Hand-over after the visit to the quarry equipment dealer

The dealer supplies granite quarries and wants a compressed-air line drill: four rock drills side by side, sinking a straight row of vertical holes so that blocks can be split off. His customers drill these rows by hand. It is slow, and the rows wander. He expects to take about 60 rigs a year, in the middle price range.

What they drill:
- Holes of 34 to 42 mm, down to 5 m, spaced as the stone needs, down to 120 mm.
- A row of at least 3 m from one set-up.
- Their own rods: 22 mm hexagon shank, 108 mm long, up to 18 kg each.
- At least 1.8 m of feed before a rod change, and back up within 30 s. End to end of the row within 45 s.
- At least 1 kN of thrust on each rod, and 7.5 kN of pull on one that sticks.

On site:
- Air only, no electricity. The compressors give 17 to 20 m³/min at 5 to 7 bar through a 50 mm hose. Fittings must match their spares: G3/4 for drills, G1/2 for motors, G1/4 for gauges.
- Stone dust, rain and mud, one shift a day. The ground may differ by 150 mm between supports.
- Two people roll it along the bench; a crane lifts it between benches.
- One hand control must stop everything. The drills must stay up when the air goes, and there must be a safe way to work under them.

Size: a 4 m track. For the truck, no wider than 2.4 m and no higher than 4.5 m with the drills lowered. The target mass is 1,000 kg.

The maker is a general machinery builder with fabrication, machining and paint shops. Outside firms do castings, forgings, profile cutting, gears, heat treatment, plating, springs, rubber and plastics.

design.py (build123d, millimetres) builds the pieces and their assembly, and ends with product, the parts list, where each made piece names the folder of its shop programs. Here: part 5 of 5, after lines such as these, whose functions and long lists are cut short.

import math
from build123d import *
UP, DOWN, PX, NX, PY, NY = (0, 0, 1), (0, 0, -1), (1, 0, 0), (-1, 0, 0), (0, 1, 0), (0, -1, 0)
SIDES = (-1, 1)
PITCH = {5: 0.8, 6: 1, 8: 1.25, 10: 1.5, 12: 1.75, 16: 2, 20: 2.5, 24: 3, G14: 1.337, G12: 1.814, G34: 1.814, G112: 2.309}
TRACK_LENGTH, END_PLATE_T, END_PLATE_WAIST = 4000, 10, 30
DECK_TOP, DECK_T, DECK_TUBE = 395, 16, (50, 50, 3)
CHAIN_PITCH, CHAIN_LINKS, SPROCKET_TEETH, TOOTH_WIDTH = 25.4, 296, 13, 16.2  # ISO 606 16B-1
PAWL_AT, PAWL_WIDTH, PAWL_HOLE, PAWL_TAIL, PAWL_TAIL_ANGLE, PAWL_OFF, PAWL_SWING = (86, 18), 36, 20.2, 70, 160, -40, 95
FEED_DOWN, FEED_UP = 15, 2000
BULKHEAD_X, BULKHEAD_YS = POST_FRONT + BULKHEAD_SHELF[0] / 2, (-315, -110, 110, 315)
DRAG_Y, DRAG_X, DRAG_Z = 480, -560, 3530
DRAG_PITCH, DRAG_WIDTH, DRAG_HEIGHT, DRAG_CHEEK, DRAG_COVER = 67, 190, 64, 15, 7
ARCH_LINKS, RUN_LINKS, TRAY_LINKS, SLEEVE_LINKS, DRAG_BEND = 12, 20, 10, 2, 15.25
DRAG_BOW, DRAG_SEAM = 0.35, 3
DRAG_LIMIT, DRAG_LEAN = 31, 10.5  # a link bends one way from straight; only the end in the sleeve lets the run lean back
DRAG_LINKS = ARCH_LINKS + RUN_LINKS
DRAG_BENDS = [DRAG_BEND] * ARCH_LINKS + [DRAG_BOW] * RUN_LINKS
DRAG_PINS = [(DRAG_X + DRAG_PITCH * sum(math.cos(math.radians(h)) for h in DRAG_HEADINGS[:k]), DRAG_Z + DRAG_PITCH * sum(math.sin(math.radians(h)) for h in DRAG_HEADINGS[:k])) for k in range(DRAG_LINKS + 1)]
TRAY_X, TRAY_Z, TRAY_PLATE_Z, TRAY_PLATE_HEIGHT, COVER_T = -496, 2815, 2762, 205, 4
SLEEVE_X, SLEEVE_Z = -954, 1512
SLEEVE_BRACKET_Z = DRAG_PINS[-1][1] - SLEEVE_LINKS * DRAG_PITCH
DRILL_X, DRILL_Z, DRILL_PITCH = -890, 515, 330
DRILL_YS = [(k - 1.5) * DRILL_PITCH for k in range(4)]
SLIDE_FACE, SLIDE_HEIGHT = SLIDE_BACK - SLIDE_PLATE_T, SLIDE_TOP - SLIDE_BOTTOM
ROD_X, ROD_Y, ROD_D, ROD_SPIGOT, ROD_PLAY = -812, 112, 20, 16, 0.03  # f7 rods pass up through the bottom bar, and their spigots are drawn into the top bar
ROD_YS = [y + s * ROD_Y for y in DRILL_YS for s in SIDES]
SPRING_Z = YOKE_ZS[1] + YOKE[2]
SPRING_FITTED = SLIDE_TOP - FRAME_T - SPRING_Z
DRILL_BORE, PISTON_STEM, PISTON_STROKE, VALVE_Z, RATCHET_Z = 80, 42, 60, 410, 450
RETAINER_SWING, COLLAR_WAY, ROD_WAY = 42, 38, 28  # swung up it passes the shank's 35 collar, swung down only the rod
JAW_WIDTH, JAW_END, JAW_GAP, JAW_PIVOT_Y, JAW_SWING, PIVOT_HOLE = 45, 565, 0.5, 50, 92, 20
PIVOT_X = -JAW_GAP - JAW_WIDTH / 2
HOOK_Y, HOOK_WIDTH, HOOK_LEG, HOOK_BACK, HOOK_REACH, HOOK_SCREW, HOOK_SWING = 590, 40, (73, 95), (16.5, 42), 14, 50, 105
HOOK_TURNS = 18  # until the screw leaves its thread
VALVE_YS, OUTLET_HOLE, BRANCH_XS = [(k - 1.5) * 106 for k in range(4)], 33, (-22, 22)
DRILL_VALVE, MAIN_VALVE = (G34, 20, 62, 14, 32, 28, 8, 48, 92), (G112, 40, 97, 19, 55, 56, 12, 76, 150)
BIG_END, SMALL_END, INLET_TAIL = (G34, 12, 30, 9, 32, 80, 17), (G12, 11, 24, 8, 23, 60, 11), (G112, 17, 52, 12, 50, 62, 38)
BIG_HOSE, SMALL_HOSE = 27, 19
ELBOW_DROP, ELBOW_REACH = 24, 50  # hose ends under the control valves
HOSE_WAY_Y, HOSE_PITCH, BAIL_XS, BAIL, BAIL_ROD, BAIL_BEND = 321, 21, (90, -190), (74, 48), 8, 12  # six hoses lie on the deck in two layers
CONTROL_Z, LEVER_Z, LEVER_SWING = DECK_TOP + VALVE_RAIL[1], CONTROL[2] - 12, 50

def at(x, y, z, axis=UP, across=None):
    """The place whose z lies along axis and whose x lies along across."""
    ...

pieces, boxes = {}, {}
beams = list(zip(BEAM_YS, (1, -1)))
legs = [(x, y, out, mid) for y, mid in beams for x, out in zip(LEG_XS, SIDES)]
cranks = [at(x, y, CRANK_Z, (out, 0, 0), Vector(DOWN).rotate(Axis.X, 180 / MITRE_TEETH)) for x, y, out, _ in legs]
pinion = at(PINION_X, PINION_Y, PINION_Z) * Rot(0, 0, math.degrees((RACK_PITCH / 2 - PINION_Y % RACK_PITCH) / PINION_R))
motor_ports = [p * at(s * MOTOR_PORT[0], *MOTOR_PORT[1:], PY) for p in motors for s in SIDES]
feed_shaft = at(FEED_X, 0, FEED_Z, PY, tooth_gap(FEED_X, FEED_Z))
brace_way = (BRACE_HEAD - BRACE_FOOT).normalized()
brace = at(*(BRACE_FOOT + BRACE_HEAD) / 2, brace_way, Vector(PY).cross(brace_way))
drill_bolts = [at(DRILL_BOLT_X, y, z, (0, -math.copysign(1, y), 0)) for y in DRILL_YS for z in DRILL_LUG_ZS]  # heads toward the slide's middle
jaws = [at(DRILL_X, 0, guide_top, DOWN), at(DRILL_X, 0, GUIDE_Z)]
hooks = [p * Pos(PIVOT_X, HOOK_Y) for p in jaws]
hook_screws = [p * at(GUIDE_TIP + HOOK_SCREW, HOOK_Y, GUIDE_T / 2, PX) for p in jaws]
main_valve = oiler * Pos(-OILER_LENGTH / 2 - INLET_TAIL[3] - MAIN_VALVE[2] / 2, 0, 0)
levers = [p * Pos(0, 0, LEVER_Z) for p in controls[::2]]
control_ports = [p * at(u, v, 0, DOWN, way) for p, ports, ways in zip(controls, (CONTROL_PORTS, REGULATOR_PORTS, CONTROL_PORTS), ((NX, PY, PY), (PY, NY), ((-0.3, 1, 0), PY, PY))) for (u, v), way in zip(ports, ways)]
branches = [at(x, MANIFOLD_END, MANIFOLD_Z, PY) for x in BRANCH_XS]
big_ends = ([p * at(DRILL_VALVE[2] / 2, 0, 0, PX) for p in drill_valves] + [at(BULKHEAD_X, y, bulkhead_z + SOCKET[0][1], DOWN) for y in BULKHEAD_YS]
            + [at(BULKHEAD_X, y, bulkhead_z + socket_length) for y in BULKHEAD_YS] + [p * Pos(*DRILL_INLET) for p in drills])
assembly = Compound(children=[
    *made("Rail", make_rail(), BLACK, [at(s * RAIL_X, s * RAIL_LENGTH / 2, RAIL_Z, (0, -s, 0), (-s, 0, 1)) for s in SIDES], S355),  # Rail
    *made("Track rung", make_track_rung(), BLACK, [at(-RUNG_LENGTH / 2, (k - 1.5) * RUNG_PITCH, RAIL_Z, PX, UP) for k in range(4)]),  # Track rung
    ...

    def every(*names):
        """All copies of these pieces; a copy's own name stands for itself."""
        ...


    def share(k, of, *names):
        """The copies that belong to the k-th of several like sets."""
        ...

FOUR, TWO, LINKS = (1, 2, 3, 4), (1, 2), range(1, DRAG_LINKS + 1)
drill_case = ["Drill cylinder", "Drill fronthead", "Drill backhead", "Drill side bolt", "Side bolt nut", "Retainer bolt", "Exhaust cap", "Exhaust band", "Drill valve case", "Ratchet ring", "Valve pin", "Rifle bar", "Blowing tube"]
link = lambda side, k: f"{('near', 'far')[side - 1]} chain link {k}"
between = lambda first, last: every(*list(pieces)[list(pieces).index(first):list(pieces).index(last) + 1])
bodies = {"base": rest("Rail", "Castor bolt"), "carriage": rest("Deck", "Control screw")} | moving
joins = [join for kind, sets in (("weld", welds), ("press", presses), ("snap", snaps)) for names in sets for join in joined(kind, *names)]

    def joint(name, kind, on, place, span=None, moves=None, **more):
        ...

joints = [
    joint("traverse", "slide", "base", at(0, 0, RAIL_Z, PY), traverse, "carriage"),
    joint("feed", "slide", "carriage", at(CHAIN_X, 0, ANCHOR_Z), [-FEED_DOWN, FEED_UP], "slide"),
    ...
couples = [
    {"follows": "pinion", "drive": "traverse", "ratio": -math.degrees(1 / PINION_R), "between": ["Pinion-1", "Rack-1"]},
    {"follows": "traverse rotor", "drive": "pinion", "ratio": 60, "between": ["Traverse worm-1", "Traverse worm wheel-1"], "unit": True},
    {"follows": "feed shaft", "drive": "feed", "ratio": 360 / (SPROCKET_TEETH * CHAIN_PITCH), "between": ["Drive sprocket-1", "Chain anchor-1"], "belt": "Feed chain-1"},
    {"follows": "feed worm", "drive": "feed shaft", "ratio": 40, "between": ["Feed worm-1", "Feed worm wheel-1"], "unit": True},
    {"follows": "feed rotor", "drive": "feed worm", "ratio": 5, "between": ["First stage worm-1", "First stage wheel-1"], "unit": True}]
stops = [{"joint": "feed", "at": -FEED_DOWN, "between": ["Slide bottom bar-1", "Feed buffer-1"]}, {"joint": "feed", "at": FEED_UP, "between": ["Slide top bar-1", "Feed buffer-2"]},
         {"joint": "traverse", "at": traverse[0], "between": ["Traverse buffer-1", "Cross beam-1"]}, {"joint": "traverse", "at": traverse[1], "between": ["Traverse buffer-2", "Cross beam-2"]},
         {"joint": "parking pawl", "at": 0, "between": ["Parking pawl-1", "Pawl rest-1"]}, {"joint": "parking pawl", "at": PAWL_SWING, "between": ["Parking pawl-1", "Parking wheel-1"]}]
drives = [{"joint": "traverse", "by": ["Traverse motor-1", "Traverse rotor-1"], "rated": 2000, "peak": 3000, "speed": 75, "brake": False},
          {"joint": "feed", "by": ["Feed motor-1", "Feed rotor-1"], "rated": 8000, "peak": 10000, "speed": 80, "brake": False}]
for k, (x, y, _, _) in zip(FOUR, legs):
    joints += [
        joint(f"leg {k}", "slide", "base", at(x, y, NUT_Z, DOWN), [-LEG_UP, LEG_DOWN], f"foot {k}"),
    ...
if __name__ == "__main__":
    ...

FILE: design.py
    for side in TWO:
        slackened = {f"hook screw {side}": 720}
        joints += [joint(f"jaw {side}", "hinge", "carriage", jaws[side - 1] * Pos(PIVOT_X, JAW_PIVOT_Y), [0, JAW_SWING], after=slackened | {f"hook {side}": 90}, holds_by="hand"),
                   joint(f"hook {side}", "hinge", f"jaw {side}", hooks[side - 1], [0, HOOK_SWING], after=slackened, holds_by="hand"),
                   joint(f"hook screw {side}", "screw", f"hook {side}", hook_screws[side - 1], [0, 360 * HOOK_TURNS], pitch=PITCH[10], comes_out=True),
                   joint(f"lever {side}", "hinge", "carriage", levers[side - 1] * at(0, 0, 0, PY), [-LEVER_SWING, LEVER_SWING], holds_by="hand" if side == 1 else every("Feed valve", "Feed lever"))]
        joints += [joint(link(side, n), "hinge", link(side, n - 1) if n > 1 else "carriage", at(x, SIDES[side - 1] * DRAG_Y, z, NY), [limit - DRAG_BENDS[n - 1] for limit in (0, DRAG_LIMIT)], limp=True)
                   for n, (x, z) in zip(LINKS, DRAG_PINS)]

    # ------------------------------------------------------------ hoses
    def mouth(body, place, size, way=1):
        """A hose's point at the ferrule of the hose end in that place."""
        return [body, list((place * Pos(0, 0, size[5])).position), list(place.z_axis.direction * way)]

    def hose(d, *points):
        return {"d": d, "finish": "black rubber", "through": [p if isinstance(p[0], str) else ["carriage", list(p[0]), list(p[1])] for p in points]}

    hoses = []
    for k, (valve_y, y) in enumerate(zip(VALVE_YS, BULKHEAD_YS)):
        side, s, drill = k // 2 + 1, SIDES[k // 2], k ^ 1
        lane, sleeve_x = s * DRAG_Y + SIDES[drill % 2] * 45, DRAG_PINS[-1][0]
        in_chain = [[link(side, n), [(p[0] + q[0]) / 2, lane, (p[1] + q[1]) / 2], [q[0] - p[0], 0, q[1] - p[1]]] for n, p, q in zip(LINKS, DRAG_PINS, DRAG_PINS[1:]) if n % 2]
        hoses += [
            hose(BIG_HOSE, mouth("carriage", big_ends[k], BIG_END), *[((x, valve_y + f * (y - valve_y), z), (-1, (y - valve_y) / 400, 0.15)) for x, f, z in ((-200, 0.3, 1465), (-385, 0.8, 1500))], ((BULKHEAD_X, y, 1660), UP),
                 mouth("carriage", big_ends[4 + k], BIG_END, -1)),
            hose(BIG_HOSE, mouth("carriage", big_ends[8 + k], BIG_END), ((BULKHEAD_X + (15 if k in (1, 2) else -30), (y + lane) / 2, 2420), (0, (lane - y) / 280, 1)), ((DRAG_X, lane, TRAY_PLATE_Z), UP),
                 ((DRAG_X, lane, DRAG_Z - DRAG_PITCH), UP), *in_chain, ["slide", [sleeve_x, lane, SLEEVE_BRACKET_Z + DRAG_PITCH], DOWN], ["slide", [sleeve_x, lane, SLEEVE_Z + 30], DOWN],
                 mouth(f"drill {drill + 1}", big_ends[12 + drill], BIG_END, -1))]

    def elbow(port, way):
        return mouth("carriage", control_ports[port] * at(ELBOW_REACH - SMALL_END[5], 0, ELBOW_DROP, PX), SMALL_END, way)

    def motor_hose(start, arc, layer, lane, turn_x, port, *under):
        """From a motor or the manifold, down behind the mast, along the deck through the bails, and under the control valves."""
        y, z = HOSE_WAY_Y + lane * HOSE_PITCH, DECK_TOP + (layer + 0.5) * HOSE_PITCH
        return hose(SMALL_HOSE, mouth("carriage", start, SMALL_END), *arc, ((-330 + layer * HOSE_PITCH, y + SIDES[layer] * 14, 525), (0, -SIDES[layer], -4)), ((-210, y, z), PX), ((turn_x, y, z), PX), *under, elbow(port, -1))

    hoses += [
        motor_hose(motor_ports[3], [((20, 300, 880), DOWN), ((-190, 255, 650), (-1, 0, -0.45))], 0, -1, 275, 5, ((350, 225, 412), NY)),
        motor_hose(motor_ports[2], [((-8, 300, 870), DOWN), ((-200, 278, 680), (-1, 0, -0.55))], 0, 0, 285, 3, ((355, 285, 409), (0.7, -1, 0.2))),
        motor_hose(branches[1], [((-130, 475, 1000), (-1, 0.2, -0.5)), ((-335, 400, 780), (-0.3, -0.5, -1))], 0, 1, 328, 6, ((403, 267, 406), NY)),
        motor_hose(motor_ports[1], [((30, 385, 778), NX), ((-160, 370, 700), (-1, -0.1, -0.8))], 1, -1, 235, 0),
        motor_hose(motor_ports[0], [((60, 385, 800), NX), ((-170, 420, 720), (-1, -0.1, -0.8))], 1, 1, 205, 2, ((345, 383, 431), PX), ((429, 299, 431), NY)),
        motor_hose(branches[0], [((-150, 450, 1010), (-1, 0.2, -0.5)), ((-270, 390, 780), (-0.25, -0.2, -1))], 1, 0, 210, 1, ((338, 360, 431), PX)),
        hose(SMALL_HOSE, elbow(7, 1), elbow(4, -1))]

    # ------------------------------------------------------------ order of assembly
    def put(way, travel, *names):
        return {"put": every(*names), "from": list(way), "travel": travel}

    def each(way, travel, *names):
        return [put(way, travel, name) for name in names]

    def pairs(way, travel, *names):
        """Odd copies come from the side opposite to way, even ones from way."""
        return [put(Vector(way) * s, travel, *every(name)[k::2]) for name in names for k, s in enumerate(SIDES)]

    def group(name, first, *steps):
        return {"group": name, "steps": [{"put": every(first) if isinstance(first, str) else first}, *steps]}

    order = []
    for k, (_, _, out, mid) in zip(FOUR, legs):
        own = lambda *names: share(k, 4, *names)
        bearings = own("Wheel bearing inner ring", "Wheel bearing outer ring")
        order += [
            group(f"spindle {k}", own("Jack screw"), put(DOWN, 220, *own("Jack nut")), *each(DOWN, 40, *own("Jack washer", "Jack end bolt")), put(UP, 60, *own("Thrust shaft washer", "Thrust balls", "Thrust housing washer"))),
            group(f"ram {k}", own("Leg ram"), put(DOWN, 20, *own("Foot disc")), put(UP, 20, *own("Nut plate")), put(UP, 220, f"@spindle {k}"), put(UP, 40, *own("Nut screw"))),
            group(f"cap {k}", own("Jack cap"), put(UP, 20, *own("Cap lid")), put(DOWN, 100, f"Mitre gear-{k + 4}"), put((out, 0, 0), 110, *own("Crank shaft")), put(cranks[k - 1].x_axis.direction, 90, f"Gear pin-{k + 4}")),
            group(f"leg {k}", own("Leg tube"), put(UP, 20, *own("Thrust plate")), put((-out, 0, 0), 20, *own("Leg flange")), put((0, mid, 0), 20, *own("Bracket cheek")), put((0, mid, 0), 220, *own("Bracket strap")),
                  put(PX, 80, *own("Bracket sleeve")), *each(DOWN, 100, *own("Castor neck", "Castor disc")), put(DOWN, 560, f"@ram {k}"), put(UP, 40, f"Mitre gear-{k}"), put(PX, 70, f"Gear pin-{k}"), put(UP, 60, f"@cap {k}"), put(NY, 30, *own("Cap screw")),
                  put(DOWN, 40, *own("Castor plate", "Castor fork", "Castor wheel")), put(DOWN, 30, *own("Castor bolt"))),
            group(f"wheel {k}", own("V wheel"), put(DOWN, 70, *bearings[::2]), put(UP, 70, *own("Cone spacer")), put(UP, 70, *bearings[1::2]),
                  *each(UP, 80, *own("Wheel seal", "Eccentric pin")), *each(DOWN, 40, *own("Bearing nut", "Wheel cap"))),
            group(f"holder {k}", f"Holder yoke-{2 * k - 1}", put(UP, 20, *own("Holder cheek")), put(UP, 20, f"Holder yoke-{2 * k}"), put(UP, 20, *own("Stop tube")), put(DOWN, 30, *own("Holder bush")),
                  put(NX, 20, *own("Grease nipple")), put(UP, 140, *own("Holder spring"))),
            group(f"drill {k}", own(*drill_case, "Drill piston", "Rifle nut", "Drill chuck", "Drill retainer"), put(NY, 60, *own("Drill shim")[::2]), put(PY, 60, *own("Drill shim")[1::2]), put(UP, 30, f"Drill hose end-{12 + k}"))]
    for k, (_, mid) in zip(TWO, beams):
        own = lambda *names: share(k, 2, *names)
        ends = list(zip((NX, PX), (2 * k - 1, 2 * k)))
        order += [
            group(f"beam {k}", own("Cross beam"), *[put(way, 20, f"Beam flange-{n}") for way, n in ends], put(UP, 200, *own("Beam gusset", "Rail locator", "Anchor ring", "Clamp boss")), put((0, mid, 0), 20, *own("Anchor lug", "Rail seat")),
                  *[step for way, n in ends for step in (put(way, 150, f"@leg {n}"), put(-Vector(way), 40, *share(n, 4, "Leg bolt")))]),
            group(f"fork {k}", own("Fork bridge"), put((0, 0, mid), 20, *own("Idler cheek")), put(NX, 120, *share(k, 4, "Idler sprocket", "Idler bearing")), put(NX, 100, *share(k, 4, "Idler spacer")),
                  put(NY, 150, f"Idler bolt-{k}"), put(PY, 40, f"Idler nut-{k}")),
            group(f"jaw {k}", own("Guide jaw"), put(UP, 20, own("Jaw strap")[0]), *each(DOWN, 20, f"Strap packer-{k}", own("Jaw strap")[1]), put(NX, 20, *own("Jaw handle")),
                  put(UP, 40, *share(k + 2, 4, "Half bush", "Pivot sleeve")), put(UP, 40, *share(k + 2, 4, "Bush screw"))),
            group(f"hook {k}", own("Jaw hook"), put(UP, 40, f"Pivot sleeve-{k}"))]
    order += [
        group("buffer bar", "Buffer bar", *pairs(PY, 40, "Buffer pad", "Traverse buffer")),
        group("reducer plate", "Reducer plate", put(NY, 20, "Pawl stud", "Pawl rest")),
        group("traverse valve", every("Control valve", "Control lever"), put(DOWN, 20, *every("Valve hose end")[:3]), put(UP, 30, *share(1, 2, "Exhaust throttle"))),
        group("regulator", "Thrust regulator", put(DOWN, 20, *every("Valve hose end")[3:5])),
        group("feed valve", every("Feed valve", "Feed lever"), put(DOWN, 20, *every("Valve hose end")[5:]), put(UP, 30, *share(2, 2, "Exhaust throttle"))),
        group("carriage", "Deck", *each(DOWN, 120, "Wheel boss", "Deck cross tube", "Deck side tube", "Pinion guard", "Buffer hanger", "Hanger pad"), *each(UP, 100, "Brace foot lug", "Valve rail", "Hose bail", "Traverse stud"),
              put(DOWN, 180, *[f"@wheel {k}" for k in FOUR]), *each(UP, 60, "Pin washer", "Pin nut"), put(NY, 30, *share(1, 2, "Boss screw")), put(PY, 30, *share(2, 2, "Boss screw")), *each(DOWN, 60, "@buffer bar", "Hanger screw")),
        group("pinion", "Pinion shaft", put(DOWN, 160, "Pinion bearing inner ring", "Pinion bearing outer ring"), *each(DOWN, 160, "Bearing circlip", "Drive pad"),
              put(pinion.x_axis.direction, 20, "Pinion key"), *each(DOWN, 70, "Pinion", "Pinion circlip"), put(-pinion.x_axis.direction, 40, "Pinion set screw")),
        group("traverse drive", between("Traverse housing", "Traverse worm wheel"), put(DOWN, 200, "@pinion"), *each(UP, 40, "Pinion shaft washer", "Pinion shaft bolt"), put(PY, 60, "Traverse motor", "Traverse rotor"), put(PY, 40, *share(1, 2, "Motor screw"))),
        group("arm", "Mast arm", put(PX, 20, "Arm cap"), put(NX, 20, "Arm disc"), put(DOWN, 130, "Round plate"), put(NX, 40, "Centre pin", "Disc dowel")),
        group("tensioner", "@fork 2", put(UP, 40, "Tension rod"), put(UP, 240, "Tension nut-1")),
        group("feed shaft", "Feed shaft", put(feed_shaft.x_axis.direction, 20, "Sprocket key", "Reducer key")),
        group("slide", "Slide plate", *each(NX, 110, "Slide top bar", "Slide bottom bar", "Slide side"), put(PX, 20, "Shoe plate", "Anchor packer"), put(UP, 20, "Sleeve post"), put(PX, 70, "Post gusset"), *each(NX, 70, "Tie tube", "Sleeve plate", "Hose sleeve"),
              *each(PX, 130, "Pad shim", "Slide pad"), put(NY, 50, *share(1, 2, "Pad screw")), put(PY, 50, *share(2, 2, "Pad screw"))),
        group("mast", "Mast tube-1", put(PY, 20, "Mast rung"), *each(NX, 40, "Stop plate", "Stop gusset"), put(PY, 20, "Mast tube-2"), put(DOWN, 20, "Mast foot"), put(NX, 20, "Mast lug"), *pairs(PY, 20, "Foot cheek"),
              *each(UP, 20, "Mast head", "Head pad"), *each(PX, 100, "Stand off", "Back post", "Post tie", "Mast disc", "Bulkhead web", "Bulkhead shelf", "Tray arm"), put(UP, 400, "Bearing plate", "@reducer plate"), put(UP, 200, "Hoist lug"),
              *each(UP, 40, "Post cap", "Bulkhead socket", "Lifting lug"), put(DOWN, 20, "Brace head lug"), *pairs(PY, 20, "Hose tray"), put(NX, 20, "Tray plate"), *pairs(DOWN, 40, "Feed buffer"),
              {"put": ["@tensioner"], "path": [[0, 0, -140], [-140, 0, 0]]}, *each(UP, 60, "Tension nut-2", "Tension nut-3"), put(NX, 160, "@fork 1"), put(DOWN, 40, "Fork bolt"),
              *[put(PX, 400, *share(k, 4, "Idler sprocket", "Idler bearing")) for k in (3, 4)], put(PX, 400, *share(2, 2, "Idler spacer")),
              put(NY, 280, *share(2, 2, "Idler bolt")), put(PY, 150, *share(2, 2, "Idler nut")), *[{"put": [name], "path": [[0, -25, 0], [100, 0, 0]]} for name in every("Parking pawl", "Pawl circlip")],
              put(DOWN, 200, "Parking wheel"), put(DOWN, 200, "Drive sprocket"), put(PY, 300, "@feed shaft"), put(-feed_shaft.x_axis.direction, 30, "Sprocket set screw"),
              put(NY, 70, "Flange bearing housing", "Flange bearing ring"), put(NY, 50, "Bearing bolt"), put(PX, 20, "Bearing set screw"), put(PY, 160, *between("Feed housing", "First stage wheel")),
              *each(PY, 160, "Reducer screw", "Feed shaft washer", "Feed shaft bolt"), put(PY, 60, "Feed motor", "Feed rotor"), put(PY, 40, *share(2, 2, "Motor screw")),
              {"put": ["Feed chain-1"], "in_place": "threaded"}, {"put": ["Chain anchor-1"], "in_place": "opened"}, put(NX, 200, "@slide"),
              *each(PX, 40, "Keeper strip", "Keeper shim", "Keeper", "Keeper bolt", "Strip screw"), {"put": every("Anchor screw"), "path": [[100, 0, 0], [0, 0, -150], [400, 0, 0]]}, put(NX, 120, "Anchor nut")),
        group("brace", "Brace tube", put(brace.x_axis.direction, 70, "Tommy bar"), *each(-brace_way, 120, "Brace plug", "Brace lock nut", "Brace eye bolt"),
              *each(brace_way, 120, "Brace plug left", "Brace lock nut left", "Brace eye bolt left"), put(PY, 40, "Brace eye bush")),
        group("rod guide", "Guide bar", put(UP, 20, "Guide lug", *share(1, 2, "Hinge strap")), *each(DOWN, 20, "Jaw ledge", *share(2, 2, "Strap packer", "Hinge strap")), put(UP, 40, *share(1, 2, "Half bush")), put(UP, 40, *share(1, 2, "Bush screw")),
              put(NX, 80, "@jaw 1", "@jaw 2"), put(NY, 80, "@hook 1"), put(PY, 80, "@hook 2"), put(UP, 70, "Hinge bolt", "Jaw bolt"), put(DOWN, 40, "Hinge nut", "Jaw nut"), *each(PX, 50, "Hook lock nut", "Hook screw")),
        group("valve stand", "Manifold", *each(NY, 20, "Inlet cap", "Inlet nipple"), put(PY, 20, "Branch cap"), put(UP, 20, "Outlet socket"), put(PX, 20, "Gauge socket"), *each(DOWN, 20, "Stand post", "Stand base"), put(UP, 30, "Outlet nipple"),
              *[put(UP, 30, *share(k, 4, "Drill valve body", "Drill valve handle")) for k in FOUR], put(NY, 40, "Oiler head", "Oiler bowl"), put(NY, 40, "Main nipple"), put(NY, 140, "Main valve body", "Main valve handle"),
              put(NY, 40, "Inlet tail"), put(PX, 30, "Pressure gauge"), put(UP, 100, *share(1, 4, "Drill hose end"))),
        {"put": ["Rail-2"]}, put(NX, 50, "Track rung"), put(UP, 50, "Rack"), put(NX, 50, "Rail-1"), *pairs(PY, 20, "Track end plate"),
        put(NY, 2500, "@carriage"), put(DOWN, 600, "@beam 1", "@beam 2"), {"put": every("Clamp bar"), "path": [[-15, 0, 15.1], [0, 0, 120]]}, *each(UP, 120, "Clamp washer", "Clamp screw"),
        put(UP, 200, "@traverse drive"), *[{"put": share(k, 2, "Traverse nut"), "path": [[0, 0, 15], [s * 100, 0, 0]]} for k, s in zip(TWO, SIDES)], put(UP, 150, "@arm"), put(UP, 50, "Round plate bolt"), put(NX, 600, "@mast"), put(NX, 45, "Disc bolt"),
        put(PX, 200, "@brace"), put(PX, 60, "Brace shim"), put(NY, 100, "Brace bolt"), {"put": every("Brace nut"), "path": [[0, 29.5, 0], [100, 0, 0]]},
        {"put": [f"@holder {k}" for k in FOUR], "path": [[0, 0, -10], [-150, 0, 0]]},  # they go in low, with their springs free
        put(NX, 100, "Holder buffer"), put(DOWN, SLIDE_HEIGHT, "Holder rod"), *each(UP, 40, "Rod washer", "Rod bolt"), put(NX, 150, *[f"@drill {k}" for k in FOUR]),
        *[{"put": share(k, 4, name), "path": [list(p.z_axis.direction * out), [0, 0, -60], [-250, 0, 0]]} for k, p in zip(FOUR, drill_bolts[::2]) for name, out in (("Drill bolt", 165), ("Drill nut", -60))],
        put(NX, 150, "@rod guide"), put(NX, 60, "Guide shim"), *pairs(PY, 70, "Guide bolt"), *pairs(NY, 40, "Guide nut"), put(NY, 700, "@valve stand"), put(UP, 40, "Stand bolt"),
        *each(UP, 180, "@feed valve", "@regulator", "@traverse valve", "Control screw"),
        put(UP, 700, "Drag chain fixed end"), put(NX, 30, "Tray screw"), put(UP, 220, "Drag chain moving end"), put(PX, 30, "Sleeve screw"),
        *[{"put": [f"Drag chain link-{n}", f"Drag chain link-{n + DRAG_LINKS}"], "in_place": "opened"} for n in LINKS],
        put(DOWN, 30, *share(2, 4, "Drill hose end")), put(UP, 30, *share(3, 4, "Drill hose end")),
        *[put(way, 30, *every("Motor hose end")[first:last]) for way, first, last in ((UP, 0, 2), (PX, 2, 4), (PY, 4, 6))],
        group("crank", "Crank arm", put(NX, 20, "Crank grip"), put(PX, 20, "Crank hub")), *each(NX, 30, "@crank", "Crank washer", "Crank bolt")]

    # ------------------------------------------------------------ show
    def raised(feed):
        start, arch, turn = feed / 2 / DRAG_PITCH, ARCH_LINKS, 183
        for _ in range(40):
            headings = [2 + turn * min(max((k + 1 - start) / arch, 0), 1) + DRAG_BOW * max(k + 1 - SHOW_LINKS, 0) for k in range(DRAG_LINKS)]
            gap = sum((Vector(0, DRAG_PITCH).rotate(Axis.Z, h) for h in headings), Vector(DRAG_PINS[0]) - Vector(DRAG_PINS[-1]) - Vector(0, feed))
            start, arch = start - gap.Y / 2 / DRAG_PITCH, arch + gap.X / DRAG_PITCH
        return {"feed": feed} | {link(side, k + 1): round(headings[k] - headings[k - 1] - DRAG_BENDS[k], 3) * (feed > 0) for side in TWO for k in range(1, SHOW_LINKS)}

    def hammering(blow):
        return {name: value for k in FOUR for name, value in ((f"percussion {k}", PISTON_STROKE * (blow % 2)), (f"rotation {k}", 90 * blow), (f"float {k}", 10 + 8 * (blow % 2)))}

    SHOW_LINKS, SHOW_STEPS = DRAG_LINKS - 6, 16
    heights = [round(FEED_UP // CHAIN_PITCH * CHAIN_PITCH * n / SHOW_STEPS, 1) for n in range(SHOW_STEPS + 1)]
    show = [*[{"move": raised(z), "seconds": 0.12, "steady": True} for z in heights[1:]],
            {"move": {"parking pawl": PAWL_SWING - 1, "traverse": -4 * DRILL_PITCH}, "seconds": 1.3},
            {"move": {"parking pawl": 0} | {f"retainer {k}": RETAINER_SWING for k in FOUR}, "seconds": 0.4},
            *[{"move": raised(z) | hammering(n), "seconds": 0.16, "steady": True} for n, z in enumerate(heights[-2::-1], 1)],
            {"move": {"traverse": 2 * DRILL_PITCH} | {f"float {k}": 0 for k in FOUR}, "seconds": 1.3}]

    product = {
        "name": "Four-hammer pneumatic quarry line drill",
        "yearly": 60,
        "pieces": pieces, "bodies": bodies, "joins": joins, "joints": joints, "couples": couples, "stops": stops, "drives": drives,
        "loops": [{"between": [link(side, DRAG_LINKS), "slide"], "at": [DRAG_PINS[-1][0], SIDES[side - 1] * DRAG_Y, DRAG_PINS[-1][1]], "axis": PY} for side in TWO],
        "springs": [{"copy": f"Holder spring-{n + 1}", "from": ["slide", [ROD_X, y, SPRING_Z + SPRING_FITTED]], "to": [f"drill {n // 2 + 1}", [ROD_X, y, SPRING_Z]]} for n, y in enumerate(ROD_YS)],
        "tools": [{"on": f"Drill chuck-{k}", "at": [DRILL_X, y, DRILL_Z], "payload_kg": 18} for k, y in zip(FOUR, DRILL_YS)],
        # Supply: compressed air, 5 to 7 bar, 17 to 20 m3/min, from a compressor at the inlet tail. There are no electrics, encoders or boards.
        # Inlet tail - main valve (the stop: it cuts every drive) - oiler - manifold with gauge.
        # Each drill, 4 m3/min: its ball valve - 19 mm hose - bulkhead socket - 19 mm hose through tray, drag chain and sleeve.
        # Traverse motor, 1 m3/min: 13 mm branch - far lever valve, which runs only while it is held - two 13 mm hoses.
        # Feed motor, 2 m3/min: 13 mm branch - near lever valve, which latches only for drilling - one 13 mm hose to raise, one through the thrust regulator to drill.
        # Each motor's air returns through its other hose and leaves by a throttle on the lever valve, which sets the speed for that direction.
        "cables": hoses,
        "order": order, "show": show,
        "carries": [{"on": every("Drill chuck"), "newtons": 6400, "way": UP}],  # 1.6 kN of thrust on each rod
        "spec": {"grams": 1000000, "size": [None, TRACK_LENGTH, None], "mates": [["Outlet socket-1", "G3/4"], ["Branch cap-1", "G1/2"], ["Gauge socket-1", "G1/4"]],
                 "loads": [{"in": "Manifold-1", "bar": 7}, {"on": "Drill retainer-2", "newtons": 7500, "way": DOWN}],  # the pull at which the clutch slips, less the slide's weight, on a stuck rod
                 "flows": [{"of": "air", "bar": 7, "in": list((main_valve * Pos(-MAIN_VALVE[2], 0, 0)).position), "out": list((big_ends[0] * Pos(0, 0, BIG_END[5] - 5)).position),
                            "open": {"main valve": 0, "drill valve 1": 0}, "shut": {"main valve": 90}, "bore": 16}]},
    }
